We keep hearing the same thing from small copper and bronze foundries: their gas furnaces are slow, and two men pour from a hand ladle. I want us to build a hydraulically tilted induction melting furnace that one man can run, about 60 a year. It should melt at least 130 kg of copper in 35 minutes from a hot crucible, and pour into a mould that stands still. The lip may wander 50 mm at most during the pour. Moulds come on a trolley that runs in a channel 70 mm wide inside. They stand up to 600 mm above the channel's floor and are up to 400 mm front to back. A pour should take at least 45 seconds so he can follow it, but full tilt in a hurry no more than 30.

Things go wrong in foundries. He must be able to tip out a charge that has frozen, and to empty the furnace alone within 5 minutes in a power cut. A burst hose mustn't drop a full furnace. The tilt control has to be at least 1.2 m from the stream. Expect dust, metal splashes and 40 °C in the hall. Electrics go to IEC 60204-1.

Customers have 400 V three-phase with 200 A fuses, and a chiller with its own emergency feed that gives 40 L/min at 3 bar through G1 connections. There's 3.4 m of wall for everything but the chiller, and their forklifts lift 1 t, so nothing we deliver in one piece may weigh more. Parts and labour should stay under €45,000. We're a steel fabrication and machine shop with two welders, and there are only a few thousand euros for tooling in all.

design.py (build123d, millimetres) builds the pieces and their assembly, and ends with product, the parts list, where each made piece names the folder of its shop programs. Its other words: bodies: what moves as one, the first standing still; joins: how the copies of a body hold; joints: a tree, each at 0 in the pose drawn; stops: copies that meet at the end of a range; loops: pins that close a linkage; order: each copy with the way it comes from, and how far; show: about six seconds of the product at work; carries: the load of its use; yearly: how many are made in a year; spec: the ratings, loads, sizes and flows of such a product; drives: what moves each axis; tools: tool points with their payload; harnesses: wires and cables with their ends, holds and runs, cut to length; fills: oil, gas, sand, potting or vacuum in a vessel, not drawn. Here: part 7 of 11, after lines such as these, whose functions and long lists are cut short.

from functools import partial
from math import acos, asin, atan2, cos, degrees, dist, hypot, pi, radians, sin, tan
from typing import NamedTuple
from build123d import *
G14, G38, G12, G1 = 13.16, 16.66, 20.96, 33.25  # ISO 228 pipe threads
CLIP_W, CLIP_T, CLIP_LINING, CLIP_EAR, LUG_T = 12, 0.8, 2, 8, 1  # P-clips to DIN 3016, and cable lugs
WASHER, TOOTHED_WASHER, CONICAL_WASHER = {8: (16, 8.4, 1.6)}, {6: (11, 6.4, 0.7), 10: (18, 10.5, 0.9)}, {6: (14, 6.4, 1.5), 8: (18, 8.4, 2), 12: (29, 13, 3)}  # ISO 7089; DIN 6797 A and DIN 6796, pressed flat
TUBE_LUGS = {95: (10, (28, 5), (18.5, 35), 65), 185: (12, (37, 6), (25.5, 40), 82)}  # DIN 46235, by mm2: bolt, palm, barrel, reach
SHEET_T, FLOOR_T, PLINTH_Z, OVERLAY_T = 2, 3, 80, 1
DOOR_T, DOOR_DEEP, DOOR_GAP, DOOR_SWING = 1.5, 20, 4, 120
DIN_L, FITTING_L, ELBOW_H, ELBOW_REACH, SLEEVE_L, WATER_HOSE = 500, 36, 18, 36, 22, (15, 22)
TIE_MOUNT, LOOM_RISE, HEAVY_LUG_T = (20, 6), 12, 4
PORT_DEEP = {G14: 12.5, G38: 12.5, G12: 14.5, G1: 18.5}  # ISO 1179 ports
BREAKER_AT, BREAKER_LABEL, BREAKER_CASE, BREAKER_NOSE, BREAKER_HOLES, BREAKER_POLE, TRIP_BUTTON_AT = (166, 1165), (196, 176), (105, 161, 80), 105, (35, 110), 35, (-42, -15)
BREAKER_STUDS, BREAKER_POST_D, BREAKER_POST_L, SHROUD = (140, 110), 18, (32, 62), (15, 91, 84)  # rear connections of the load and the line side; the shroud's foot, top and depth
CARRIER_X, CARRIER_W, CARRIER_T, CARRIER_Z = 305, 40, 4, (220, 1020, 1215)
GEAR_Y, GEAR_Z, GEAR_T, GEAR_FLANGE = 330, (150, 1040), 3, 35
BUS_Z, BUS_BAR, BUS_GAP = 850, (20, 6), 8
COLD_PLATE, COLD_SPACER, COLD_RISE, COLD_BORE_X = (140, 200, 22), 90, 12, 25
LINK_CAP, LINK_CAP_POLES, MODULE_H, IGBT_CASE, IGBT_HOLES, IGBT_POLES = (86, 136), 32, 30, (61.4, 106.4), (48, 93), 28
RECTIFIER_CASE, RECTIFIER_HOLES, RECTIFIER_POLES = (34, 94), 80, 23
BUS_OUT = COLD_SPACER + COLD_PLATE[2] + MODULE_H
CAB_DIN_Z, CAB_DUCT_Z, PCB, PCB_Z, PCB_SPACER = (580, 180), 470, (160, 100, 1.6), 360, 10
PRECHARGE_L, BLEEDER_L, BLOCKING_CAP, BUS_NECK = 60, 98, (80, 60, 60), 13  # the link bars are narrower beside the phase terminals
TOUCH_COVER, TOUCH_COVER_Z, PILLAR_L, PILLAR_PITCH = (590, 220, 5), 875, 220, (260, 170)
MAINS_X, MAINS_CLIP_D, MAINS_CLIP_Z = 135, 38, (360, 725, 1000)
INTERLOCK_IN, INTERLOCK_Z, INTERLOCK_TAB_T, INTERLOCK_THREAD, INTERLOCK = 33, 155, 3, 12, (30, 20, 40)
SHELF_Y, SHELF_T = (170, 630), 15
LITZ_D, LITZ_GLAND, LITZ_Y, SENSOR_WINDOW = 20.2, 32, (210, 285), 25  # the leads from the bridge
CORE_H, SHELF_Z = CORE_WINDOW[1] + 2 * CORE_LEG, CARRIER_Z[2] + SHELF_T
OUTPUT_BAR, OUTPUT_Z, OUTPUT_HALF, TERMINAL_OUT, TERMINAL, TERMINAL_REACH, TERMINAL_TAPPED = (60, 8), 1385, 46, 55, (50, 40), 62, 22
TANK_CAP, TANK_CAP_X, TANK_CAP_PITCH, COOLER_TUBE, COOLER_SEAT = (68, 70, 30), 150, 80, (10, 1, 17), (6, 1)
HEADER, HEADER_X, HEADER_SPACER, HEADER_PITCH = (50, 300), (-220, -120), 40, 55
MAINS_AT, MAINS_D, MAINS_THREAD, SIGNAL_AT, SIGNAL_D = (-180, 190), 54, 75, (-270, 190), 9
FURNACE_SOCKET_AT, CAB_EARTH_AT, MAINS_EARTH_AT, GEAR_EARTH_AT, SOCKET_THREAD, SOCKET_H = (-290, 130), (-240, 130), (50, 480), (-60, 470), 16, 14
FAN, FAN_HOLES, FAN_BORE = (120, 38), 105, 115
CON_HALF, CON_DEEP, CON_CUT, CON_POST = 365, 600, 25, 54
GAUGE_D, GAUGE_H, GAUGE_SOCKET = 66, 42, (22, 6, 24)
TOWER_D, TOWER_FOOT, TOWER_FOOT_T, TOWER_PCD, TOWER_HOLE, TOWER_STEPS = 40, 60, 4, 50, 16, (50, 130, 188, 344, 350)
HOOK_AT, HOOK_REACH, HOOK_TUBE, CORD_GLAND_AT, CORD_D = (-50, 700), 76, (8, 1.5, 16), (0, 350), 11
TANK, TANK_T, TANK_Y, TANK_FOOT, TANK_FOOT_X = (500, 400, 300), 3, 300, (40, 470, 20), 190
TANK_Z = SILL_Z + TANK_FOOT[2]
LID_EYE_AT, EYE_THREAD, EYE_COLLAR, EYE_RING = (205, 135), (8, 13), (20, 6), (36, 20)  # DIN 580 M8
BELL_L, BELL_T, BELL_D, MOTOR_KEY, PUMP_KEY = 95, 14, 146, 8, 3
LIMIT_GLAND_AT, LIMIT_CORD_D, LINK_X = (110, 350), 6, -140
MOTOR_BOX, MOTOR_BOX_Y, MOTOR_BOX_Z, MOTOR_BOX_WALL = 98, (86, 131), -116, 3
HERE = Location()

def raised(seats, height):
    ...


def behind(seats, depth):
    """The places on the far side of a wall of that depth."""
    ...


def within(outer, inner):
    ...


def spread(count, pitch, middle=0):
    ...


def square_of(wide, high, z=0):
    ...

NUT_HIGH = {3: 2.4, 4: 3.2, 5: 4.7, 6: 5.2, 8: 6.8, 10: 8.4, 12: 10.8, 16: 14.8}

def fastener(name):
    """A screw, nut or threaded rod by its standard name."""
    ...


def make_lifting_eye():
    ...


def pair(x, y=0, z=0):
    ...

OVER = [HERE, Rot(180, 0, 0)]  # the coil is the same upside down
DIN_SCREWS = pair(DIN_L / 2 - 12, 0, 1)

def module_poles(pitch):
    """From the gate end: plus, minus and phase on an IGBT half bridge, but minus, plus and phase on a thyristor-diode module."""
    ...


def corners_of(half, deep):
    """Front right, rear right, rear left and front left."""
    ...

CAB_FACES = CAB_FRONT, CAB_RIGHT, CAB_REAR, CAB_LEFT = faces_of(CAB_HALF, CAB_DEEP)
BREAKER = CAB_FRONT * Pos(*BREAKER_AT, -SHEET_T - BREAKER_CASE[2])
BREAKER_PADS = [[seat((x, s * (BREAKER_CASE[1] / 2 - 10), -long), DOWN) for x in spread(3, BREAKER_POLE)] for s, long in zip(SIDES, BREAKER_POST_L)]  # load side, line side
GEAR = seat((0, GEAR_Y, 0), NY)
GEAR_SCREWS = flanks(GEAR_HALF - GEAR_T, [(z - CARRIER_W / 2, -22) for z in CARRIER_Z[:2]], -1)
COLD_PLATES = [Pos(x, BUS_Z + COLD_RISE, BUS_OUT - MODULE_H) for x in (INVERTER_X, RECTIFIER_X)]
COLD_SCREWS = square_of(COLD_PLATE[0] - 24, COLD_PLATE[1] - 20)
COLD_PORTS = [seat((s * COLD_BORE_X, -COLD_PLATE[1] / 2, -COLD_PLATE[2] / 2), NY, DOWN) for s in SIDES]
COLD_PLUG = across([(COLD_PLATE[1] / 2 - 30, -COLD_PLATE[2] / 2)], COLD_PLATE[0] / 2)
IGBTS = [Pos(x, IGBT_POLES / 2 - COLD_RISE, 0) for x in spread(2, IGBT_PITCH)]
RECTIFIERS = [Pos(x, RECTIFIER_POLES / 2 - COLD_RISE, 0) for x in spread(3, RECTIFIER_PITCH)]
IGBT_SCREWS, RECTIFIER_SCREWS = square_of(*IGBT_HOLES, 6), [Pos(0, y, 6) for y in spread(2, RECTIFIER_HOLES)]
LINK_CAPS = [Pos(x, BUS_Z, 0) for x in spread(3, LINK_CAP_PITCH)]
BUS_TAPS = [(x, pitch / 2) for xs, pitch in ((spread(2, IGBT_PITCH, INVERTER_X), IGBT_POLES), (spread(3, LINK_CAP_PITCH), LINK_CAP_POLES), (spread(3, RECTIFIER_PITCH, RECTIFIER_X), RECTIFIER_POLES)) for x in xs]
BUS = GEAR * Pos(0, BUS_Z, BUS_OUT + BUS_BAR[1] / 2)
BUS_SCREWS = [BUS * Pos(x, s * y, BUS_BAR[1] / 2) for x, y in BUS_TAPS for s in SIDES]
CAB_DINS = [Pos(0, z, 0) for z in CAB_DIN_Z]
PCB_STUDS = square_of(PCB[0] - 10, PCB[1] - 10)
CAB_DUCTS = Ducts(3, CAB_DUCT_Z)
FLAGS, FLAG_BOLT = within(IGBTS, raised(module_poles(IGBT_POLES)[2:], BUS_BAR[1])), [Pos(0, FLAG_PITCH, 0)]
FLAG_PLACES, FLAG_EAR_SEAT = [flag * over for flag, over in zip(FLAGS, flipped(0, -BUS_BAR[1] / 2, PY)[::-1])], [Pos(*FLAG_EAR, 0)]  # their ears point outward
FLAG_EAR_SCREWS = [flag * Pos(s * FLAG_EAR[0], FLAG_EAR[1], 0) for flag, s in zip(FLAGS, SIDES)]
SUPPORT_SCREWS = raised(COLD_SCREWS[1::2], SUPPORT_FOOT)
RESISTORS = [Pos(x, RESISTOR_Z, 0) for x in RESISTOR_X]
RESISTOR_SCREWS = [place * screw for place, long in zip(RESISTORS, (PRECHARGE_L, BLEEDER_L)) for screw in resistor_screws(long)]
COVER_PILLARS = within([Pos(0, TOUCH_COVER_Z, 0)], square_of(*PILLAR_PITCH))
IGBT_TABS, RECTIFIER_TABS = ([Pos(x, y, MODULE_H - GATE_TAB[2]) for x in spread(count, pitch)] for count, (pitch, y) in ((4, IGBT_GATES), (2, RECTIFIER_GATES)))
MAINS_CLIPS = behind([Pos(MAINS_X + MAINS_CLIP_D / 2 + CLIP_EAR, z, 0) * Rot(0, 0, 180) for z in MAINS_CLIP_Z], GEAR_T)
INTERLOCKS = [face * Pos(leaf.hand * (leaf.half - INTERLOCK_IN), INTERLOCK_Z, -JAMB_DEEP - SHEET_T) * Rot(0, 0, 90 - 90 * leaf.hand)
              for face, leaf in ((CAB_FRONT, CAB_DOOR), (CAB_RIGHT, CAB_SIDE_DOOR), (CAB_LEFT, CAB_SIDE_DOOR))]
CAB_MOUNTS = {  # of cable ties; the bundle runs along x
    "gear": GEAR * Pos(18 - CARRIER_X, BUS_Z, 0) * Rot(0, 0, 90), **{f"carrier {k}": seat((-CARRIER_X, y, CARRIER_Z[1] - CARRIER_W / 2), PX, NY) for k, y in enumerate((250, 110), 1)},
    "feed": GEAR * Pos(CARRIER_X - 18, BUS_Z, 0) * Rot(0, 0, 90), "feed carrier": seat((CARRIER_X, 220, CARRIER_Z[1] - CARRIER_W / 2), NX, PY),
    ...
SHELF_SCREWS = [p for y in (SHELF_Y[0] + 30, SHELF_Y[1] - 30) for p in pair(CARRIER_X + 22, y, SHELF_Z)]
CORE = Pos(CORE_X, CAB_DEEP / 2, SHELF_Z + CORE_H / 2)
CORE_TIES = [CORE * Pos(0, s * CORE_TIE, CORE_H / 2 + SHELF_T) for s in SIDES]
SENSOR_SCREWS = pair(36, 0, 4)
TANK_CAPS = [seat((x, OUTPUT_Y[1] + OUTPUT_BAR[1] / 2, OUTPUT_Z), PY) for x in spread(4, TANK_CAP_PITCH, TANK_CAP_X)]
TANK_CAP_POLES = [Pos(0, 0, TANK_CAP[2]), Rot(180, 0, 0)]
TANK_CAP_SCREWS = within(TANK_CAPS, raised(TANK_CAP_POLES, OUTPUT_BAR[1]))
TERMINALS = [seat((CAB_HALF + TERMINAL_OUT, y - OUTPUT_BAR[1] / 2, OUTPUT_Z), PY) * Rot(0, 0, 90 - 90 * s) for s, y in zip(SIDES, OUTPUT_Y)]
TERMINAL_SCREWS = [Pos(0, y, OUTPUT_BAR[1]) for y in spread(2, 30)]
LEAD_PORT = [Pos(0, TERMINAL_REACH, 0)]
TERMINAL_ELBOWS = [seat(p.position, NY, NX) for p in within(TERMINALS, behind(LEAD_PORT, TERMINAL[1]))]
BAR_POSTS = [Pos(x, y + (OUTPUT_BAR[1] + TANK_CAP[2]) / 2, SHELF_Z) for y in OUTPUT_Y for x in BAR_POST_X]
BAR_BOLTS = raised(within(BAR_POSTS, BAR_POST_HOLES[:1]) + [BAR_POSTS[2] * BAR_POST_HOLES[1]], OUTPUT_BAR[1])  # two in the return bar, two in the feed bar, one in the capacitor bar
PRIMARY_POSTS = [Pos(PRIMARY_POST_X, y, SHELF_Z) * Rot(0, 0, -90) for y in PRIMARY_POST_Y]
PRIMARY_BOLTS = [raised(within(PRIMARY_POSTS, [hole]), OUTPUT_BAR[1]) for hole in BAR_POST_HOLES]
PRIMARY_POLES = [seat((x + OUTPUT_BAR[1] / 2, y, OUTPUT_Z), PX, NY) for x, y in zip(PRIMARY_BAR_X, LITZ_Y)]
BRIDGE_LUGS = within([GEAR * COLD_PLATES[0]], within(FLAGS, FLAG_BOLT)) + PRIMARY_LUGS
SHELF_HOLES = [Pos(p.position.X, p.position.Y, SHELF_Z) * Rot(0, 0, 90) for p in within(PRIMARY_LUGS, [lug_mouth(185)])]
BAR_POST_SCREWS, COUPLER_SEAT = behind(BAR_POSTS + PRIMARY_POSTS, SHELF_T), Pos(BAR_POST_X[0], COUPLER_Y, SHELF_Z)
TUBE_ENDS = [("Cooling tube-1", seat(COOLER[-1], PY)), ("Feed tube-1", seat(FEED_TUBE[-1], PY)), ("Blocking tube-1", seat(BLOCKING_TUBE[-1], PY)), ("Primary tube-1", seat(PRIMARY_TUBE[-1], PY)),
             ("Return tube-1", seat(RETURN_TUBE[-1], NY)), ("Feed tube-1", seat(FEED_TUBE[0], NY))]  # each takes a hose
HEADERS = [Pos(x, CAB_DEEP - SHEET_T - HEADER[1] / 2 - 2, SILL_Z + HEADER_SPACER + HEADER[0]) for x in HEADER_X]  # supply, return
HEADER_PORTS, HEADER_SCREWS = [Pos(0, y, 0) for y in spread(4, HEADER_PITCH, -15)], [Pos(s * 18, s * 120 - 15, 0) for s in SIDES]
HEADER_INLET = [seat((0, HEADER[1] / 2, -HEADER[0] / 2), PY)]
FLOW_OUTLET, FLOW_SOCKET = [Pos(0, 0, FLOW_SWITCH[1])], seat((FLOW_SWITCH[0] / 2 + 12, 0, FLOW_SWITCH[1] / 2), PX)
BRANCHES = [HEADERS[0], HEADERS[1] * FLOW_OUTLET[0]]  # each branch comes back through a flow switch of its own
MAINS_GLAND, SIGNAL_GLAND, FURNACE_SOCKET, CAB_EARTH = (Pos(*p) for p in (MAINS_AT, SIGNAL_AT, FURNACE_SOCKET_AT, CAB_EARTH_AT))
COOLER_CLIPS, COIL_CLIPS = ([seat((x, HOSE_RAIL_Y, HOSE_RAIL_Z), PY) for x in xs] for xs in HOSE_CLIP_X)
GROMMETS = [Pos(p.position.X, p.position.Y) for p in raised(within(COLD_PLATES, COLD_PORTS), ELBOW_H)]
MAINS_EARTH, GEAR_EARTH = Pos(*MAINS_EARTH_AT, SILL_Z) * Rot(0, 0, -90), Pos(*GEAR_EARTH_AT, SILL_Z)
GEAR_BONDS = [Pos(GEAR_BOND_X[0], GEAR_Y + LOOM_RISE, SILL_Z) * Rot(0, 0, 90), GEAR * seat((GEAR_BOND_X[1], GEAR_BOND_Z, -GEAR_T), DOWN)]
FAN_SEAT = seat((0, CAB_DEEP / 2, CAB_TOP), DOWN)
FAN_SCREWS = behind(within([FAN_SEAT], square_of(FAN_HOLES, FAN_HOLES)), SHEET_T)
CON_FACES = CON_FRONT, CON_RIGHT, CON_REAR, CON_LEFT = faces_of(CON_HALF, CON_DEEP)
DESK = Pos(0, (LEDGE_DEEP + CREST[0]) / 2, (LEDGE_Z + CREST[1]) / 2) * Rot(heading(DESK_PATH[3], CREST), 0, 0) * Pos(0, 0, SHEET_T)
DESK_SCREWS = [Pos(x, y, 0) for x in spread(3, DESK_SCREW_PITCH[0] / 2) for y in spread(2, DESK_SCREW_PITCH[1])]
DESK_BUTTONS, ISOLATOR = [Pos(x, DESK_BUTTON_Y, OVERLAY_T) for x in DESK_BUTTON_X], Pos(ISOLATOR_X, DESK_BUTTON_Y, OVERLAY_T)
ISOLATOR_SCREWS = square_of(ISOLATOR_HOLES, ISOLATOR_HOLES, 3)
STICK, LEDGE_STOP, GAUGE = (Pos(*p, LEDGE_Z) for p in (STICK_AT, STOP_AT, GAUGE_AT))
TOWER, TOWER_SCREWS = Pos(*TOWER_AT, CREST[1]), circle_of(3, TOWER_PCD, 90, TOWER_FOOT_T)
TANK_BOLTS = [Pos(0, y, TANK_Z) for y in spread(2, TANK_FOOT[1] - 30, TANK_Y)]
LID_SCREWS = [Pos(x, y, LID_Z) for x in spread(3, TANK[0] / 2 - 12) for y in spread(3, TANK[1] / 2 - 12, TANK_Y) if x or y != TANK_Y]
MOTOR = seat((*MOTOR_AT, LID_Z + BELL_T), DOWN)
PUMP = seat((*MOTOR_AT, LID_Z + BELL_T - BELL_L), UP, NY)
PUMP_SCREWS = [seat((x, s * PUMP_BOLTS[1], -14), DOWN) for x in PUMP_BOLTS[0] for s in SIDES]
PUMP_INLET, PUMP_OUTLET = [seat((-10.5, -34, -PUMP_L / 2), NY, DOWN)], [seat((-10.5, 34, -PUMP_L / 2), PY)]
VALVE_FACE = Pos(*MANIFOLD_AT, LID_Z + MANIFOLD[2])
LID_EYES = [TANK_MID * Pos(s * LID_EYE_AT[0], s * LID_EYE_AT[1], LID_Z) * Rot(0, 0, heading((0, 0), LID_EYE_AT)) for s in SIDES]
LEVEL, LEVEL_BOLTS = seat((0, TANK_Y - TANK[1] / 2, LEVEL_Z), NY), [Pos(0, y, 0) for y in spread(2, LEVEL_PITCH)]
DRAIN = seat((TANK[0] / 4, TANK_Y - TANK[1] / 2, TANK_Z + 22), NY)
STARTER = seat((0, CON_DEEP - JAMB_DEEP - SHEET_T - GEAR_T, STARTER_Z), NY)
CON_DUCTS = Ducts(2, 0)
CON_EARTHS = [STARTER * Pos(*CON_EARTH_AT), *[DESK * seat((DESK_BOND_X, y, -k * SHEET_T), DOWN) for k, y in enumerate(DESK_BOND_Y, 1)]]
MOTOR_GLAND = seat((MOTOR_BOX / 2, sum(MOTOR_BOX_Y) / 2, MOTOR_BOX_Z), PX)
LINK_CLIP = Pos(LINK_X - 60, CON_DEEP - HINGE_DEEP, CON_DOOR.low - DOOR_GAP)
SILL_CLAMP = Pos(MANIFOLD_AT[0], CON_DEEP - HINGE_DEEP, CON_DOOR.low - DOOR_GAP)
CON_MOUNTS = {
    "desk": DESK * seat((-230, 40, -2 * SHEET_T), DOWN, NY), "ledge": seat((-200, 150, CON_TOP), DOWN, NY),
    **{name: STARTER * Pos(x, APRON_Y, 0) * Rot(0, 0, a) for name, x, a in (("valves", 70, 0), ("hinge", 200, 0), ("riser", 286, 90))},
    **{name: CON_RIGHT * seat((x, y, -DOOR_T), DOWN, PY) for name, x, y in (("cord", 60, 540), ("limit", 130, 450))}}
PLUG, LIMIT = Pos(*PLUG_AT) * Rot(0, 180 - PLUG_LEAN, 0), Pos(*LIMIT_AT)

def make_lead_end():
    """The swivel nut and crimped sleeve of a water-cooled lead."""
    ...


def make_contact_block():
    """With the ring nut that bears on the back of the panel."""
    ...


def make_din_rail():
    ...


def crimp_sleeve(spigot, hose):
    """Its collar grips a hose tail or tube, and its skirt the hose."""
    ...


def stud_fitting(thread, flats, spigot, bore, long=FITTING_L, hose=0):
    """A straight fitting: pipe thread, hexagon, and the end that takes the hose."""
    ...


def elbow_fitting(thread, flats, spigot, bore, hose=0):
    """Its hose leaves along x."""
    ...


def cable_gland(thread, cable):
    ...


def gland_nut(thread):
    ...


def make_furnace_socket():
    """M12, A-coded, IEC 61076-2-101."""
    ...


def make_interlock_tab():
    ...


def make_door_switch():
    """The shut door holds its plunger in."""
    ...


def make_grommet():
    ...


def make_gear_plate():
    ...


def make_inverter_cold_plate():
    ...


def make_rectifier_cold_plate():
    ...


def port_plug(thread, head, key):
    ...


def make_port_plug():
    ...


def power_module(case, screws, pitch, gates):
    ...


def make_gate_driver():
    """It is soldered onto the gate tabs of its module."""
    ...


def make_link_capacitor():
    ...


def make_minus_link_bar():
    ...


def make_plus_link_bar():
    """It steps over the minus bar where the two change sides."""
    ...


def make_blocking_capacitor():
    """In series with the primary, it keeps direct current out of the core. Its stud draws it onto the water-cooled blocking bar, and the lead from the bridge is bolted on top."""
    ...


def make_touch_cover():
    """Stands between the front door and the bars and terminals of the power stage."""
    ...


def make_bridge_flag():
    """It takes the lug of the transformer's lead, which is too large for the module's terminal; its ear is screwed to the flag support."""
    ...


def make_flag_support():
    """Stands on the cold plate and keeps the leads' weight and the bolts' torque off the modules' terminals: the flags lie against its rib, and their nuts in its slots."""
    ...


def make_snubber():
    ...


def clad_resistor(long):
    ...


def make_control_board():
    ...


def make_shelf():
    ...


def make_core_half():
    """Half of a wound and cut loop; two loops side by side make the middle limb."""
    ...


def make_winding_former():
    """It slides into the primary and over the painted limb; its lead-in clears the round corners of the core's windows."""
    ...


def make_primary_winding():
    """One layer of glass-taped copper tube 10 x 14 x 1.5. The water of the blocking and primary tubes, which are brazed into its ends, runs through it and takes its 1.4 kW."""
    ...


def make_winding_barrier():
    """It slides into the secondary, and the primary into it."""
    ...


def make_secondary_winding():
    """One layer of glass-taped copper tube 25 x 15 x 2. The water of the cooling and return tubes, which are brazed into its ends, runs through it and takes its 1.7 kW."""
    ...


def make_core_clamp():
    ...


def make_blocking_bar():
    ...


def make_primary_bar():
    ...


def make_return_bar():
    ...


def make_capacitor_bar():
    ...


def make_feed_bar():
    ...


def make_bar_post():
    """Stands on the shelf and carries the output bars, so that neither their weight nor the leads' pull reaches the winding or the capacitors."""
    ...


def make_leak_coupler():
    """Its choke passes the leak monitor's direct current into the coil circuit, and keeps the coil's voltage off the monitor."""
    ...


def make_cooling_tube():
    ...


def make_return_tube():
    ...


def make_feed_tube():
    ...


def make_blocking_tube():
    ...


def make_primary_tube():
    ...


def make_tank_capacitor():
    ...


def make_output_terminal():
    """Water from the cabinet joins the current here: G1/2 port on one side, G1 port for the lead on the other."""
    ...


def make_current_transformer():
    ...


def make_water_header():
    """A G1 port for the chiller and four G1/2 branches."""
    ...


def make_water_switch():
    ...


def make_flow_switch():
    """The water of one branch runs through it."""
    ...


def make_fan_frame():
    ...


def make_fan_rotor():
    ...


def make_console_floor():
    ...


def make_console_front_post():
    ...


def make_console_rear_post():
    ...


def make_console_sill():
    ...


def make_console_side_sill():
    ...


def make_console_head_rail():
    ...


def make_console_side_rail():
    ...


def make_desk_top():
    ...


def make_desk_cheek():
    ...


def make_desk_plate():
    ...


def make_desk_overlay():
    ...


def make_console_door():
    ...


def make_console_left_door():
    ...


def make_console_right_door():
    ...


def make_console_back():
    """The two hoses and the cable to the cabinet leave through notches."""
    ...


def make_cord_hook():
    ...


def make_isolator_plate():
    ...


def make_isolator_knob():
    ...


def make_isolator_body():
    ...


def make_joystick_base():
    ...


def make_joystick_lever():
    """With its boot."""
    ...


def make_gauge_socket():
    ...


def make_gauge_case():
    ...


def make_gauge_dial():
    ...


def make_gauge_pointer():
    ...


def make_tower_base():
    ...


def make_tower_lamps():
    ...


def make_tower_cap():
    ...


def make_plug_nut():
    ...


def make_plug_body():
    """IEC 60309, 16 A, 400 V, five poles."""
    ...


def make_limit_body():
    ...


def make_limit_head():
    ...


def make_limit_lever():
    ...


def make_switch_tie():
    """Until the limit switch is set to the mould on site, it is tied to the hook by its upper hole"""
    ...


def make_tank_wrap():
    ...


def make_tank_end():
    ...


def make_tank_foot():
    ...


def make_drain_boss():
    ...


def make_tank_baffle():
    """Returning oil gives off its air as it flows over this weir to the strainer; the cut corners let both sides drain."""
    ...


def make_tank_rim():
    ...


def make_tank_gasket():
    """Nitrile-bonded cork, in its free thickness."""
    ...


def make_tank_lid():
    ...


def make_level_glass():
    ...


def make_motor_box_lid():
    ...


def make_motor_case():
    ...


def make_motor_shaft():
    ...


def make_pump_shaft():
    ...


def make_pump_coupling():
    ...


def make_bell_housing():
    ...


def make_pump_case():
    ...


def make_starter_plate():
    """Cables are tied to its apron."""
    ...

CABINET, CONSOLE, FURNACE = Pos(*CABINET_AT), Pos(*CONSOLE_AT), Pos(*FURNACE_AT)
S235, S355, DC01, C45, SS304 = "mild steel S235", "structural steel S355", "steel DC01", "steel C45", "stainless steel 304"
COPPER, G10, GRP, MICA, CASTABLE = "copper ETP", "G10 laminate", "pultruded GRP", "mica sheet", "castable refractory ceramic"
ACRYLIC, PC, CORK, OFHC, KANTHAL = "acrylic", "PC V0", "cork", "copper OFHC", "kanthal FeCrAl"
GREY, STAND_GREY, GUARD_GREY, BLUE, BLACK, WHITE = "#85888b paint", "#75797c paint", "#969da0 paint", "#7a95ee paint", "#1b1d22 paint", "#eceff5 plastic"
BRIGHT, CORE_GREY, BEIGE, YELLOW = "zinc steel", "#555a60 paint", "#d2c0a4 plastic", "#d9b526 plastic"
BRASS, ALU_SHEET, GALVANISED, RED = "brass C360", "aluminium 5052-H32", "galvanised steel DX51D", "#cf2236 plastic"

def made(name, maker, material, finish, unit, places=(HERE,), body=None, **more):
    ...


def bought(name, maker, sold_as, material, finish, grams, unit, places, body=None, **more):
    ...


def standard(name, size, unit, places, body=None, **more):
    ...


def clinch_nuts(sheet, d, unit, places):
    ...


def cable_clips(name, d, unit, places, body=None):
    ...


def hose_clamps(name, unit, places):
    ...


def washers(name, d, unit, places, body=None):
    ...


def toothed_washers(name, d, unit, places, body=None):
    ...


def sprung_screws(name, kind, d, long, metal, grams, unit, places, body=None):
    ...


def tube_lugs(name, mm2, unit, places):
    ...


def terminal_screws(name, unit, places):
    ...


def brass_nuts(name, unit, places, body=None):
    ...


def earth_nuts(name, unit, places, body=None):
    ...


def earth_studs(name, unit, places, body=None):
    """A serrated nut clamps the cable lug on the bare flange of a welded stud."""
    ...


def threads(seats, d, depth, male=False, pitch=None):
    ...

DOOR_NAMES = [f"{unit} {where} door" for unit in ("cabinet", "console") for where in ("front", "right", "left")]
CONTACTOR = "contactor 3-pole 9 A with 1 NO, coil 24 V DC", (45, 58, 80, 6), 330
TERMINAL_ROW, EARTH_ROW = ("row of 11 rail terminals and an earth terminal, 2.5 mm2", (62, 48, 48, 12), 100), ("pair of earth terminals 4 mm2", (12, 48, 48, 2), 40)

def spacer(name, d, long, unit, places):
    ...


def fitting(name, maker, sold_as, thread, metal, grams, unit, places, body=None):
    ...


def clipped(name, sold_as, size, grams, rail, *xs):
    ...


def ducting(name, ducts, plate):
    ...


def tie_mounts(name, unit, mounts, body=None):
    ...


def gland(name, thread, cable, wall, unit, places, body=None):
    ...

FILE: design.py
standard("Breaker screw", "ISO7380 M5x10", CABINET * BREAKER, behind(square_of(*BREAKER_HOLES), GEAR_T), finish="stainless steel")
standard("Breaker plate screw", "ISO7380 M5x10", CABINET * BREAKER, behind(square_of(*BREAKER_STUDS), GEAR_T), finish="stainless steel")
standard("Breaker terminal screw", "ISO4762 M8x16", CABINET * BREAKER, raised(sum(BREAKER_PADS, []), HEAVY_LUG_T), finish="stainless steel")

ON_GEAR, ON_INVERTER, ON_RECTIFIER = CABINET * GEAR, *(CABINET * GEAR * plate for plate in COLD_PLATES)
made("Gear plate", make_gear_plate, GALVANISED, BRIGHT, ON_GEAR)
standard("Gear plate screw", "ISO4017 M8x20", ON_GEAR, GEAR_SCREWS)
washers("Gear plate shim", 8, ON_GEAR, behind(GEAR_SCREWS, GEAR_T))
standard("Gear carrier nut", "ISO7040 M8", ON_GEAR, behind(GEAR_SCREWS, GEAR_T + WASHER[8][2] + CARRIER_T), finish="stainless steel")
clinch_nuts("Gear plate", 6, ON_GEAR, within(COLD_PLATES, behind(COLD_SCREWS, BUS_OUT - MODULE_H + GEAR_T)))
spacer("Cold plate spacer", 6, COLD_SPACER, ON_GEAR, within(COLD_PLATES, raised(COLD_SCREWS, MODULE_H - BUS_OUT)))
made("Inverter cold plate", make_inverter_cold_plate, COPPER, "copper", ON_INVERTER)
made("Rectifier cold plate", make_rectifier_cold_plate, COPPER, "copper", ON_RECTIFIER)
standard("Cold plate screw", "ISO4762 M6x30", ON_GEAR, within(COLD_PLATES[:1], COLD_SCREWS[::2]) + within(COLD_PLATES[1:], COLD_SCREWS))
fitting("Cold plate plug", make_port_plug, "screw plug G1/4 with seal, DIN 908", G14, "stainless steel", 14, ON_GEAR, within(COLD_PLATES, COLD_PLUG))
fitting("Cold plate elbow", partial(elbow_fitting, G14, 17, 10, 8, WATER_HOSE[0]), "elbow hose tail G1/4 x 10 with crimp sleeve", G14, "stainless steel", 53, ON_GEAR, within(COLD_PLATES, COLD_PORTS))
bought("IGBT module", partial(power_module, IGBT_CASE, IGBT_SCREWS, IGBT_POLES, IGBT_TABS), "IGBT half-bridge module 62 mm, 1200 V 600 A", "PBT on copper", "light grey plastic", 340, ON_INVERTER, IGBTS,
       threads=threads(module_poles(IGBT_POLES), 6, 12))
bought("Rectifier module", partial(power_module, RECTIFIER_CASE, RECTIFIER_SCREWS, RECTIFIER_POLES, RECTIFIER_TABS), "thyristor-diode module 34 mm, 1600 V 160 A", "PBT on copper", "white plastic", 165, ON_RECTIFIER, RECTIFIERS,
       threads=threads(module_poles(RECTIFIER_POLES), 6, 12))
standard("Module screw", "ISO4762 M6x16", HERE, within([ON_INVERTER], within(IGBTS, IGBT_SCREWS)) + within([ON_RECTIFIER], within(RECTIFIERS, RECTIFIER_SCREWS)))
made("Flag support", make_flag_support, G10, YELLOW, ON_INVERTER)
standard("Flag support screw", "ISO4762 M6x35", ON_INVERTER, SUPPORT_SCREWS)
made("Bridge flag", make_bridge_flag, COPPER, "copper", ON_INVERTER, FLAG_PLACES)
standard("Flag ear screw", "ISO4762 M6x16", ON_INVERTER, FLAG_EAR_SCREWS)
terminal_screws("Bridge terminal screw", ON_INVERTER, FLAGS)
tube_lugs("Bridge lug", 185, CABINET, BRIDGE_LUGS)
sprung_screws("Flag bolt", "ISO4017", 12, 30, "stainless steel", 60, CABINET, raised(BRIDGE_LUGS, TUBE_LUGS[185][1][1]))
standard("Flag nut", "ISO4032 M12", ON_INVERTER, [p * Rot(0, 0, 90) for p in within(FLAGS, behind(FLAG_BOLT, BUS_BAR[1]))], finish="stainless steel")
terminal_screws("Rectifier terminal screw", ON_RECTIFIER, within(RECTIFIERS, raised(module_poles(RECTIFIER_POLES)[2:], HEAVY_LUG_T)))  # 10.5 in a hole of 12
bought("Gate driver", make_gate_driver, "dual plug-on gate driver for 62 mm IGBT modules, 15 V 1.5 W, with dead time and fault output", "FR4", "green plastic", 35, ON_INVERTER, IGBTS)
bought("Link capacitor", make_link_capacitor, "film capacitor 130 uF 1800 V, 80 A, 86 x 136", "aluminium filled with film and resin", "aluminium", 1007, ON_GEAR, LINK_CAPS,
       threads=threads([HERE], 12, 16, True) + threads([Pos(0, y, BUS_OUT) for y in spread(2, LINK_CAP_POLES)], 6, 12))
standard("Link capacitor nut", "ISO4032 M12", ON_GEAR, behind(LINK_CAPS, GEAR_T), finish="stainless steel")
made("Minus link bar", make_minus_link_bar, COPPER, "copper", CABINET * BUS)
made("Plus link bar", make_plus_link_bar, COPPER, "copper", CABINET * BUS)
bought("Snubber", make_snubber, "IGBT snubber capacitor 1 uF 1200 V, tabs at 28", "polypropylene film", "#d8c23a plastic", 45, CABINET * BUS, [Pos(x, 0, BUS_BAR[1] / 2) for x, _ in BUS_TAPS[:2]])
standard("Link bar screw", "ISO4762 M6x16", CABINET, [p * Pos(0, 0, LUG_T * (k // 2 in (0, 1, 3) or k == 9)) for k, p in enumerate(BUS_SCREWS)])  # on the tabs of snubbers, bleeder and link monitor
spacer("Cover pillar", 5, PILLAR_L, ON_GEAR, COVER_PILLARS)
made("Touch cover", make_touch_cover, PC, "clear", ON_GEAR, [Pos(0, TOUCH_COVER_Z, PILLAR_L)])
standard("Touch cover screw", "ISO7380 M5x16", ON_GEAR, raised(COVER_PILLARS, PILLAR_L + TOUCH_COVER[2]), finish="stainless steel")
bought("Precharge resistor", partial(clad_resistor, PRECHARGE_L), "aluminium-clad resistor 100 ohm 100 W", "aluminium", "brass", 115, ON_GEAR, RESISTORS[:1])
bought("Bleeder resistor", partial(clad_resistor, BLEEDER_L), "aluminium-clad resistor 4.7 kilohm 150 W", "aluminium", "brass", 180, ON_GEAR, RESISTORS[1:])
standard("Resistor screw", "ISO7380 M4x8", ON_GEAR, RESISTOR_SCREWS, finish="stainless steel")
spacer("Board spacer", 3, PCB_SPACER, ON_GEAR * Pos(0, PCB_Z, 0), PCB_STUDS)
made("Control board", make_control_board, "FR4", "green plastic", ON_GEAR * Pos(0, PCB_Z, PCB_SPACER))
standard("Board screw", "ISO4762 M3x6", ON_GEAR * Pos(0, PCB_Z, PCB_SPACER + PCB[2]), PCB_STUDS)
bought("Cabinet DIN rail", make_din_rail, f"top-hat rail 35 x 7.5, {DIN_L} long", "zinc steel", BRIGHT, 170, ON_GEAR, CAB_DINS)
standard("Cabinet DIN screw", "ISO7380 M5x10", ON_GEAR, within(CAB_DINS, DIN_SCREWS), finish="stainless steel")
clipped("PLC", "PLC CPU, 14 in, 10 out, RS-485, 110 wide, 24 V 12 W", (110, 100, 77, 18), 415, ON_GEAR * CAB_DINS[0], -180)
clipped("Safety relay", "emergency stop relay, two channels, 24 V 2 W", (45, 99, 115, 7), 250, ON_GEAR * CAB_DINS[0], -100)
clipped("Leak monitor", "earth leakage monitor for a furnace lining, measuring with 48 V DC, 24 V 2 W", (22.5, 99, 115, 4), 150, ON_GEAR * CAB_DINS[0], -64)
clipped("Temperature limiter", "safety temperature limiter for a type S probe, latching, with break detection, 24 V 2 W", (22.5, 99, 115, 4), 160, ON_GEAR * CAB_DINS[0], -40)
clipped("Cabinet supply", "rail power supply 400 V to 24 V DC, 120 W", (40, 125, 118, 3), 650, ON_GEAR * CAB_DINS[0], 0)
clipped("Firing module", "firing module for a half-controlled 400 V bridge, with precharge diode and link monitor, 24 V 5 W", (70, 90, 75, 8), 210, ON_GEAR * CAB_DINS[0], 80)
clipped("Precharge contactor", *CONTACTOR, ON_GEAR * CAB_DINS[0], 140)
clipped("Control breaker", "miniature circuit breaker 3-pole C6, 400 V 25 kA", (54, 85, 75, 3), 345, ON_GEAR * CAB_DINS[0], 200)
clipped("Cabinet earth terminals", *EARTH_ROW, ON_GEAR * CAB_DINS[0], 240)
clipped("Cabinet terminals", *TERMINAL_ROW, ON_GEAR * CAB_DINS[1], 0, 200, -80)
ducting("Cabinet", CAB_DUCTS, ON_GEAR)
cable_clips("Mains clip", MAINS_CLIP_D, ON_GEAR, MAINS_CLIPS)
tie_mounts("Cabinet tie mount", CABINET, CAB_MOUNTS)
DOOR_SWITCH = "door interlock switch with plunger, two contacts, bush M12 x 1 and nut, 24 V 3 A"
made("Interlock tab", make_interlock_tab, DC01, GREY, CABINET, INTERLOCKS)
bought("Door switch", make_door_switch, DOOR_SWITCH, "pa66 and brass", "black plastic", 50, CABINET, INTERLOCKS, threads=threads([Pos(0, 0, 14)], INTERLOCK_THREAD, 14, True, 1))
bought("Door switch nut", partial(gland_nut, INTERLOCK_THREAD), DOOR_SWITCH, "brass", "nickel", 3, CABINET, INTERLOCKS, threads=threads([Pos(0, 0, 6)], INTERLOCK_THREAD, 6, False, 1))

made("Shelf", make_shelf, G10, YELLOW, CABINET)
FOOT_BOLT = "ISO4017", 8, 35, BRIGHT, 21
sprung_screws("Shelf screw", *FOOT_BOLT, CABINET, SHELF_SCREWS)
standard("Shelf nut", "ISO7040 M8", CABINET, behind(SHELF_SCREWS, SHELF_T + CARRIER_T), finish="stainless steel")
bought("Tail gland", partial(cable_gland, LITZ_GLAND, LITZ_D), f"cable gland M{LITZ_GLAND} x 1.5", "pa6", "light grey plastic", 28, CABINET, behind(SHELF_HOLES, SHELF_T), threads=threads([HERE], LITZ_GLAND, 10, True))
made("Core half", make_core_half, "nanocrystalline iron ribbon", CORE_GREY, CABINET * CORE, [over * Rot(0, 0, a) for over in OVER[::-1] for a in (0, 180)])
made("Winding former", make_winding_former, "insulation winding", YELLOW, CABINET * CORE)
made("Primary winding", make_primary_winding, "copper winding", "copper", CABINET * CORE)
made("Winding barrier", make_winding_barrier, "insulation winding", YELLOW, CABINET * CORE)
made("Secondary winding", make_secondary_winding, "copper winding", "copper", CABINET * CORE)
made("Core clamp", make_core_clamp, G10, YELLOW, CABINET * CORE * Pos(0, 0, CORE_H / 2))
bought("Core tie", partial(fastener, "ROD M8x280"), "stainless stud M8 x 280, DIN 976", "stainless steel", "stainless steel", 90, CABINET, raised(CORE_TIES, 10), threads=threads([HERE], 8, 280, True))
brass_nuts("Core tie nut", CABINET, CORE_TIES + behind(CORE_TIES, CORE_H + 2 * SHELF_T))
made("Return bar", make_return_bar, COPPER, "copper", CABINET)
made("Capacitor bar", make_capacitor_bar, COPPER, "copper", CABINET)
made("Cooling tube", make_cooling_tube, COPPER, "copper", CABINET)
bought("Tube sleeve", partial(crimp_sleeve, COOLER_TUBE[0], WATER_HOSE[0]), "crimp sleeve for hose 10 x 15", "stainless steel", "stainless steel", 8, CABINET, raised([end for _, end in TUBE_ENDS], -SLEEVE_L))
made("Feed bar", make_feed_bar, COPPER, "copper", CABINET)
made("Return tube", make_return_tube, COPPER, "copper", CABINET)
made("Feed tube", make_feed_tube, COPPER, "copper", CABINET)
made("Blocking bar", make_blocking_bar, COPPER, "copper", CABINET)
made("Primary bar", make_primary_bar, COPPER, "copper", CABINET)
made("Blocking tube", make_blocking_tube, COPPER, "copper", CABINET)
made("Primary tube", make_primary_tube, COPPER, "copper", CABINET)
bought("Blocking capacitor", make_blocking_capacitor, "conduction-cooled DC blocking capacitor 40 uF 900 V 400 A", "polypropylene film and copper", "#b8402e plastic", 1100, CABINET, PRIMARY_POLES[:1],
       threads=threads([HERE], 12, 22, True) + threads([Pos(0, 0, BLOCKING_CAP[2])], 12, 23))
standard("Primary nut", "ISO4032 M12", CABINET, behind(PRIMARY_POLES, OUTPUT_BAR[1]), finish="stainless steel")
made("Bar post", make_bar_post, G10, YELLOW, CABINET, BAR_POSTS + PRIMARY_POSTS)
standard("Bar post screw", "ISO10642 M10x30", CABINET, BAR_POST_SCREWS, finish="stainless steel")
standard("Bar post bolt", "ISO4017 M8x25", CABINET, raised(BAR_BOLTS[:1], LUG_T) + BAR_BOLTS[1:], finish="brass")  # the first on the lug of the leak coupler
standard("Primary post bolt", "ISO4017 M8x25", CABINET, PRIMARY_BOLTS[0] + PRIMARY_BOLTS[1], finish="brass")
bought("Leak coupler", make_leak_coupler, "coupling choke for an earth leakage monitor, 1500 V, 1 to 20 kHz, with leads", "potted iron and copper", "black plastic", 450, CABINET, [COUPLER_SEAT])
standard("Leak coupler screw", "ISO7380 M4x16", CABINET * COUPLER_SEAT, SENSOR_SCREWS, finish="brass")
bought("Tank capacitor", make_tank_capacitor, "conduction-cooled resonant capacitor 3.3 uF 1400 V 400 kvar", "polypropylene film and copper", "#b8402e plastic", 600, CABINET, TANK_CAPS, threads=threads(TANK_CAP_POLES, 8, 10))
standard("Tank capacitor screw", "ISO4017 M8x16", CABINET, TANK_CAP_SCREWS, finish="brass")
bought("Current transformer", make_current_transformer, "current transformer 500/1, 1 to 20 kHz, window 25", "PC with ferrite and copper", "black plastic", 220, CABINET, SHELF_HOLES[1:])
standard("Current transformer screw", "ISO7380 M4x16", CABINET, within(SHELF_HOLES[1:], SENSOR_SCREWS), finish="brass")
made("Output terminal", make_output_terminal, COPPER, "copper", CABINET, TERMINALS)
standard("Output terminal screw", "ISO4017 M8x25", CABINET, within(TERMINALS, TERMINAL_SCREWS), finish="brass")
bought("Lead nipple", partial(stud_fitting, G1, 41, G1, 18, 26), "double nipple G1, 60 degree cone", "brass", "brass", 250, CABINET, within(TERMINALS, LEAD_PORT), threads=threads([HERE, Pos(0, 0, 26)], G1, 17, True))
bought("Cabinet lead end", make_lead_end, "insulated end of a water-cooled lead 120 mm2, swivel nut G1", "brass", "black rubber", 370, CABINET, within(TERMINALS, raised(LEAD_PORT, 26)), threads=threads([HERE], G1, 14))
fitting("Terminal elbow", partial(elbow_fitting, G12, 24, 16, 13, WATER_HOSE[1]), "elbow hose tail G1/2 x 16 with crimp sleeve", G12, "brass", 122, CABINET, TERMINAL_ELBOWS)

AXIAL_FAN = "axial fan with brushless motor and finger guards, 120 x 120 x 38, 24 V 10 W, 200 m3/h"
clinch_nuts("Cabinet floor", 6, CABINET, within(HEADERS, behind(HEADER_SCREWS, HEADER[0] + HEADER_SPACER + FLOOR_T)))
spacer("Header spacer", 6, HEADER_SPACER, CABINET, within(HEADERS, raised(HEADER_SCREWS, -HEADER[0] - HEADER_SPACER)))
made("Water header", make_water_header, BRASS, "brass", CABINET, HEADERS, threads=threads(HEADER_INLET, G1, PORT_DEEP[G1]))
standard("Header screw", "ISO4762 M6x60", CABINET, within(HEADERS, HEADER_SCREWS))
fitting("Header hose tail", partial(stud_fitting, G12, 24, 10, 7, hose=WATER_HOSE[0]), "hose tail G1/2 x 10 with crimp sleeve", G12, "stainless steel", 58, CABINET, within(BRANCHES, HEADER_PORTS[:2]))

fitting("Coil hose tail", partial(stud_fitting, G12, 24, 16, 12, hose=WATER_HOSE[1]), "hose tail G1/2 x 16 with crimp sleeve", G12, "stainless steel", 67, CABINET, within(BRANCHES, HEADER_PORTS[2:3]))
cable_clips("Cooler hose clip", WATER_HOSE[0], CABINET, COOLER_CLIPS)
cable_clips("Coil hose clip", WATER_HOSE[1], CABINET, COIL_CLIPS)
bought("Hose grommet", make_grommet, "push-in grommet 18 x 25 for 3 mm sheet", "rubber EPDM", "black rubber", 4, ON_GEAR, GROMMETS)
fitting("Water pressure switch", make_water_switch, "pressure switch G1/2, 0 to 6 bar, 24 V", G12, "stainless steel", 220, CABINET, within(HEADERS[:1], HEADER_PORTS[3:]))
bought("Water flow switch", make_flow_switch, "in-line flow and temperature switch G1/2, 2 to 30 L/min, 24 V", "brass", "nickel", 380, CABINET, within(HEADERS[1:], HEADER_PORTS[:3]),
       threads=threads([HERE], G12, PORT_DEEP[G12] - 1, True) + threads(FLOW_OUTLET, G12, PORT_DEEP[G12]))
fitting("Header plug", partial(port_plug, G12, 26, 10), "screw plug G1/2 with seal, DIN 908", G12, "stainless steel", 36, CABINET, within(HEADERS[1:], HEADER_PORTS[3:]))
gland("Mains gland", MAINS_THREAD, MAINS_D, SHEET_T, CABINET * CAB_REAR, [MAINS_GLAND])
gland("Signal gland", 20, SIGNAL_D, SHEET_T, CABINET * CAB_REAR, [SIGNAL_GLAND])
SENSOR_SOCKET = "panel socket M12, 5 poles, thread M16 x 1.5, with lock nut"
bought("Furnace socket", make_furnace_socket, SENSOR_SOCKET, "brass", "nickel", 30, CABINET * CAB_REAR, [FURNACE_SOCKET], threads=threads([HERE], SOCKET_THREAD, 10, True, 1.5))
bought("Furnace socket nut", partial(gland_nut, SOCKET_THREAD), SENSOR_SOCKET, "brass", "nickel", 6, CABINET * CAB_REAR, behind([FURNACE_SOCKET], SHEET_T), threads=threads([Pos(0, 0, 6)], SOCKET_THREAD, 6, False, 1.5))
earth_studs("Cabinet earth", CABINET * CAB_REAR, [CAB_EARTH])
earth_studs("Gear earth", CABINET, [GEAR_EARTH, *GEAR_BONDS])
tube_lugs("Mains earth lug", 95, CABINET, raised([MAINS_EARTH], NUT_HIGH[10]))
ON_EARTH_LUG = raised([MAINS_EARTH], NUT_HIGH[10] + TUBE_LUGS[95][1][1])
toothed_washers("Mains earth", 10, CABINET, ON_EARTH_LUG)
standard("Mains earth bolt", "ISO4017 M10x20", CABINET, raised(ON_EARTH_LUG, TOOTHED_WASHER[10][2]))
standard("Mains earth nut", "ISO4032 M10", CABINET, [MAINS_EARTH])
bought("Fan frame", make_fan_frame, AXIAL_FAN, "die-cast aluminium", BLACK, 240, CABINET, [FAN_SEAT], threads=threads(behind(square_of(FAN_HOLES, FAN_HOLES), 0), 4, 5))
bought("Fan rotor", make_fan_rotor, AXIAL_FAN, "pa6", "dark grey plastic", 130, CABINET, [FAN_SEAT], "fan")
standard("Fan screw", "ISO7380 M4x8", CABINET, FAN_SCREWS, finish="stainless steel")


# ---------------------------------------------------------------- hydraulic console
CON_CORNERS, ON_DESK, ON_VALVES = corners_of(CON_HALF, CON_DEEP), CONSOLE * DESK, CONSOLE * VALVE_FACE
made("Console floor", make_console_floor, DC01, GREY, CONSOLE)
made("Console front post", make_console_front_post, DC01, GREY, CONSOLE, CON_CORNERS[::3])
made("Console rear post", make_console_rear_post, DC01, GREY, CONSOLE, CON_CORNERS[1:3])
made("Console sill", make_console_sill, DC01, GREY, CONSOLE, CON_FACES[::2])
made("Console side sill", make_console_side_sill, DC01, GREY, CONSOLE, CON_FACES[1::2])
made("Console head rail", make_console_head_rail, DC01, GREY, CONSOLE, CON_FACES[::2])
made("Console side rail", make_console_side_rail, DC01, GREY, CONSOLE, CON_FACES[1::2])
made("Desk top", make_desk_top, DC01, GREY, CONSOLE)
clinch_nuts("Desk top", 4, CONSOLE, within([DESK], behind(DESK_SCREWS, 2 * SHEET_T)) + within([TOWER], behind(TOWER_SCREWS, TOWER_FOOT_T + SHEET_T)))
made("Desk cheek", make_desk_cheek, DC01, GREY, CONSOLE, pair(CON_HALF - SHEET_T / 2))
made("Starter plate", make_starter_plate, DC01, GREY, CONSOLE, [STARTER])
made("Gauge socket", make_gauge_socket, S235, GREY, CONSOLE, [GAUGE])
made("Console door", make_console_door, DC01, BLUE, CONSOLE, [CON_FRONT], DOOR_NAMES[3])
made("Console right door", make_console_right_door, DC01, BLUE, CONSOLE, [CON_RIGHT], DOOR_NAMES[4])
made("Console left door", make_console_left_door, DC01, BLUE, CONSOLE, [CON_LEFT], DOOR_NAMES[5])
made("Console back", make_console_back, DC01, BLUE, CONSOLE, [CON_REAR])
made("Desk plate", make_desk_plate, DC01, GREY, ON_DESK)
made("Desk overlay", make_desk_overlay, ACRYLIC, WHITE, ON_DESK)
standard("Desk plate screw", "ISO7380 M4x8", ON_DESK, DESK_SCREWS, finish="stainless steel")

MAIN_SWITCH, JOYSTICK = "rotary main switch 32 A, 3-pole, plate 64 x 64, padlock handle", "joystick switch 22 mm, two ways, two steps each way, spring centred, 24 V 3 A"
OIL_GAUGE, TOWER_LIGHT = "pressure gauge 63, 0 to 160 bar, G1/4 below", "light tower 40 mm, 3 segments with buzzer, 24 V 3 W"
MAINS_PLUG, LIMIT_SWITCH = "IEC 60309 plug 16 A 400 V, five poles", "limit switch with roller lever, 1 NC 1 NO, 24 V 3 A"
bought("Isolator plate", make_isolator_plate, MAIN_SWITCH, "abs", "#f0b010 plastic", 20, ON_DESK, [ISOLATOR])
bought("Isolator knob", make_isolator_knob, MAIN_SWITCH, "pa6", RED, 22, ON_DESK, [ISOLATOR], "isolator")
bought("Isolator body", make_isolator_body, MAIN_SWITCH, "pa6", "black plastic", 170, ON_DESK, [ISOLATOR], threads=threads(raised(ISOLATOR_SCREWS, -6), 4, 12))
standard("Isolator screw", "ISO7380 M4x16", ON_DESK * ISOLATOR, ISOLATOR_SCREWS, finish="brass")
bought("Joystick bezel", make_joystick_base, JOYSTICK, "pa66", "black plastic", 20, CONSOLE, [STICK], threads=threads([HERE], 22, 16, True, 1.5))
bought("Joystick", make_joystick_lever, JOYSTICK, "pa66", "black plastic", 20, CONSOLE, [STICK], "joystick")
bought("Joystick block", make_contact_block, JOYSTICK, "pa66", "grey plastic", 33, CONSOLE, raised([STICK], -SHEET_T), threads=threads([HERE], 22, 15, False, 1.5))
bought("Oil gauge", make_gauge_case, OIL_GAUGE, "stainless steel", "chrome", 190, CONSOLE, raised([GAUGE], GAUGE_SOCKET[1]), threads=threads([HERE], G14, PORT_DEEP[G14] - 1, True))
bought("Oil gauge dial", make_gauge_dial, OIL_GAUGE, "aluminium", "#c9d4e4 paint", 6, CONSOLE, raised([GAUGE], GAUGE_SOCKET[1]))
bought("Oil gauge pointer", make_gauge_pointer, OIL_GAUGE, "aluminium", BLACK, 1, CONSOLE, raised([GAUGE], GAUGE_SOCKET[1]))
bought("Tower base", make_tower_base, TOWER_LIGHT, "abs and aluminium", "#dcdce0 plastic", 130, CONSOLE, [TOWER])
bought("Tower lamps", make_tower_lamps, TOWER_LIGHT, "pc", "#66504e plastic", 120, CONSOLE, [TOWER])
bought("Tower cap", make_tower_cap, TOWER_LIGHT, "abs", "#dcdce0 plastic", 8, CONSOLE, [TOWER])
standard("Tower screw", "ISO7380 M4x8", CONSOLE * TOWER, TOWER_SCREWS, finish="stainless steel")
made("Cord hook", make_cord_hook, S235, BLUE, CONSOLE * CON_RIGHT, [Pos(*HOOK_AT)], DOOR_NAMES[4])
gland("Cord gland", 20, CORD_D, DOOR_T, CONSOLE * CON_RIGHT, [Pos(*CORD_GLAND_AT)], DOOR_NAMES[4])
gland("Limit gland", 12, LIMIT_CORD_D, DOOR_T, CONSOLE * CON_RIGHT, [Pos(*LIMIT_GLAND_AT)], DOOR_NAMES[4])
cable_clips("Link clip", SIGNAL_D, CONSOLE, [LINK_CLIP])
standard("Link clip nut", "ISO4032 M5", CONSOLE, behind([LINK_CLIP], SHEET_T))
earth_studs("Console earth", CONSOLE, CON_EARTHS)
hose_clamps("Console hose clamp", CONSOLE, [SILL_CLAMP])
clinch_nuts("Hose clamp", 6, CONSOLE, behind([SILL_CLAMP], SHEET_T))
bought("Plug nut", make_plug_nut, MAINS_PLUG, "pa6", "#d5dce6 plastic", 25, CONSOLE, [PLUG], "plug")
bought("Plug", make_plug_body, MAINS_PLUG, "pa6 and brass", RED, 140, CONSOLE, [PLUG], "plug")
bought("Limit switch", make_limit_body, LIMIT_SWITCH, "zinc alloy and pa66", "#5a72b8 plastic", 90, CONSOLE, [LIMIT], DOOR_NAMES[4])
bought("Limit switch head", make_limit_head, LIMIT_SWITCH, "pa66", "#dcc02a plastic", 25, CONSOLE, [LIMIT], DOOR_NAMES[4])
bought("Limit switch lever", make_limit_lever, LIMIT_SWITCH, "zinc steel", BRIGHT, 20, CONSOLE, [LIMIT], DOOR_NAMES[4])
bought("Switch tie", make_switch_tie, "releasable cable tie 200 x 2.5", "pa66", "black plastic", 0.6, CONSOLE, [LIMIT], DOOR_NAMES[4])
bought("Console DIN rail", make_din_rail, f"top-hat rail 35 x 7.5, {DIN_L} long", "zinc steel", BRIGHT, 170, CONSOLE, [STARTER])
standard("Console DIN screw", "ISO7380 M5x10", CONSOLE * STARTER, DIN_SCREWS, finish="stainless steel")
clipped("Console terminals", *TERMINAL_ROW, CONSOLE * STARTER, LINK_X, -60)
clipped("Console supply", "rail power supply 400 V to 24 V DC, 60 W", (40, 100, 102, 3), 380, CONSOLE * STARTER, 0)
clipped("Pump contactor", *CONTACTOR, CONSOLE * STARTER, 110)
clipped("Motor breaker", "motor protection switch 2.5 to 4 A, 400 V", (45, 89, 80, 3), 260, CONSOLE * STARTER, 180)
clipped("Console earth terminals", *EARTH_ROW, CONSOLE * STARTER, 220)
ducting("Console", CON_DUCTS, CONSOLE * STARTER)
tie_mounts("Console tie mount", CONSOLE, CON_MOUNTS, ["console"] * 5 + [DOOR_NAMES[4]] * 2)

PUMP_MOTOR, GEAR_PUMP = "four-pole flange motor IEC 90S B5, 400 V 1.1 kW 2.6 A", "gear pump of 4.2 cm3 with G3/8 ports, group 1 flange, keyed shaft"
OIL_NIPPLE, OIL_ELBOW = (partial(stud_fitting, G38, 22, 19, 8), "hose adaptor G3/8, DN 10"), (partial(elbow_fitting, G38, 22, 19, 9), "elbow hose adaptor G3/8, DN 10")
made("Tank wrap", make_tank_wrap, S235, STAND_GREY, CONSOLE)
made("Tank end", make_tank_end, S235, STAND_GREY, CONSOLE, pair((TANK[0] - TANK_T) / 2))
made("Tank baffle", make_tank_baffle, S235, "steel", CONSOLE)
made("Tank foot", make_tank_foot, S235, STAND_GREY, CONSOLE, pair(TANK_FOOT_X))
made("Tank rim", make_tank_rim, S235, STAND_GREY, CONSOLE)
made("Drain boss", make_drain_boss, S235, STAND_GREY, CONSOLE, [DRAIN])
fitting("Drain plug", make_port_plug, "screw plug G1/4 with seal, DIN 908", G14, "stainless steel", 14, CONSOLE, raised([DRAIN], 14))
bought("Level glass", make_level_glass, "oil sight glass on two M10 hollow bolts, 127 apart", "aluminium and clear pa6", BLACK, 149, CONSOLE, [LEVEL], threads=threads(LEVEL_BOLTS, 10, 16, True))
standard("Level glass nut", "ISO4032 M10", CONSOLE * LEVEL, behind(LEVEL_BOLTS, TANK_T))
sprung_screws("Tank bolt", *FOOT_BOLT, CONSOLE, within(pair(TANK_FOOT_X), TANK_BOLTS))
earth_nuts("Tank", CONSOLE, behind(within(pair(TANK_FOOT_X), TANK_BOLTS), TANK_Z - PLINTH_Z))  # their teeth also bond the tank to the floor
made("Tank gasket", make_tank_gasket, CORK, "#6b5138 rubber", CONSOLE)
made("Tank lid", make_tank_lid, S235, STAND_GREY, CONSOLE)
standard("Lid screw", "ISO4017 M8x20", CONSOLE, LID_SCREWS)
bought("Lifting eye", make_lifting_eye, "eye bolt M8, 140 kg, steel C15E, zinc-plated, DIN 580", "steel", BRIGHT, 50, CONSOLE, LID_EYES, threads=threads([HERE], *EYE_THREAD, True))
bought("Pump motor", make_motor_case, PUMP_MOTOR, "aluminium", "#3f6fae paint", 11700, CONSOLE, [MOTOR], threads=threads([MOTOR_GLAND], 20, MOTOR_BOX_WALL, False, 1.5))
bought("Motor box lid", make_motor_box_lid, PUMP_MOTOR, "aluminium", "#3f6fae paint", 80, CONSOLE, [MOTOR])
bought("Motor gland", partial(cable_gland, 20, 8), "cable gland M20 x 1.5", "pa6", "light grey plastic", 11, CONSOLE * MOTOR, [MOTOR_GLAND], threads=threads([HERE], 20, 10, True, 1.5))
bought("Motor shaft", make_motor_shaft, PUMP_MOTOR, C45, "steel", 720, CONSOLE, [MOTOR], "pump")
bought("Bell housing", make_bell_housing, "bell housing IEC 90 B5 to group 1 pump, 95 long", "die-cast aluminium", "aluminium", 1500, CONSOLE, [MOTOR],
       threads=threads(within([MOTOR.inverse() * PUMP], raised(PUMP_SCREWS, -14)), 6, BELL_T))
bought("Pump coupling", make_pump_coupling, "jaw coupling 19, 40 x 66, keyed bores 24 and 10, 17 N m", "aluminium", "aluminium", 170, CONSOLE, [PUMP], "pump")
bought("Gear pump", make_pump_case, GEAR_PUMP, "aluminium", "aluminium", 1342, CONSOLE, [PUMP], threads=threads(PUMP_INLET + PUMP_OUTLET, G38, PORT_DEEP[G38]))
bought("Pump shaft", make_pump_shaft, GEAR_PUMP, "steel", "steel", 34, CONSOLE, [PUMP], "pump")
standard("Pump screw", "ISO4762 M6x30", CONSOLE * PUMP, PUMP_SCREWS)
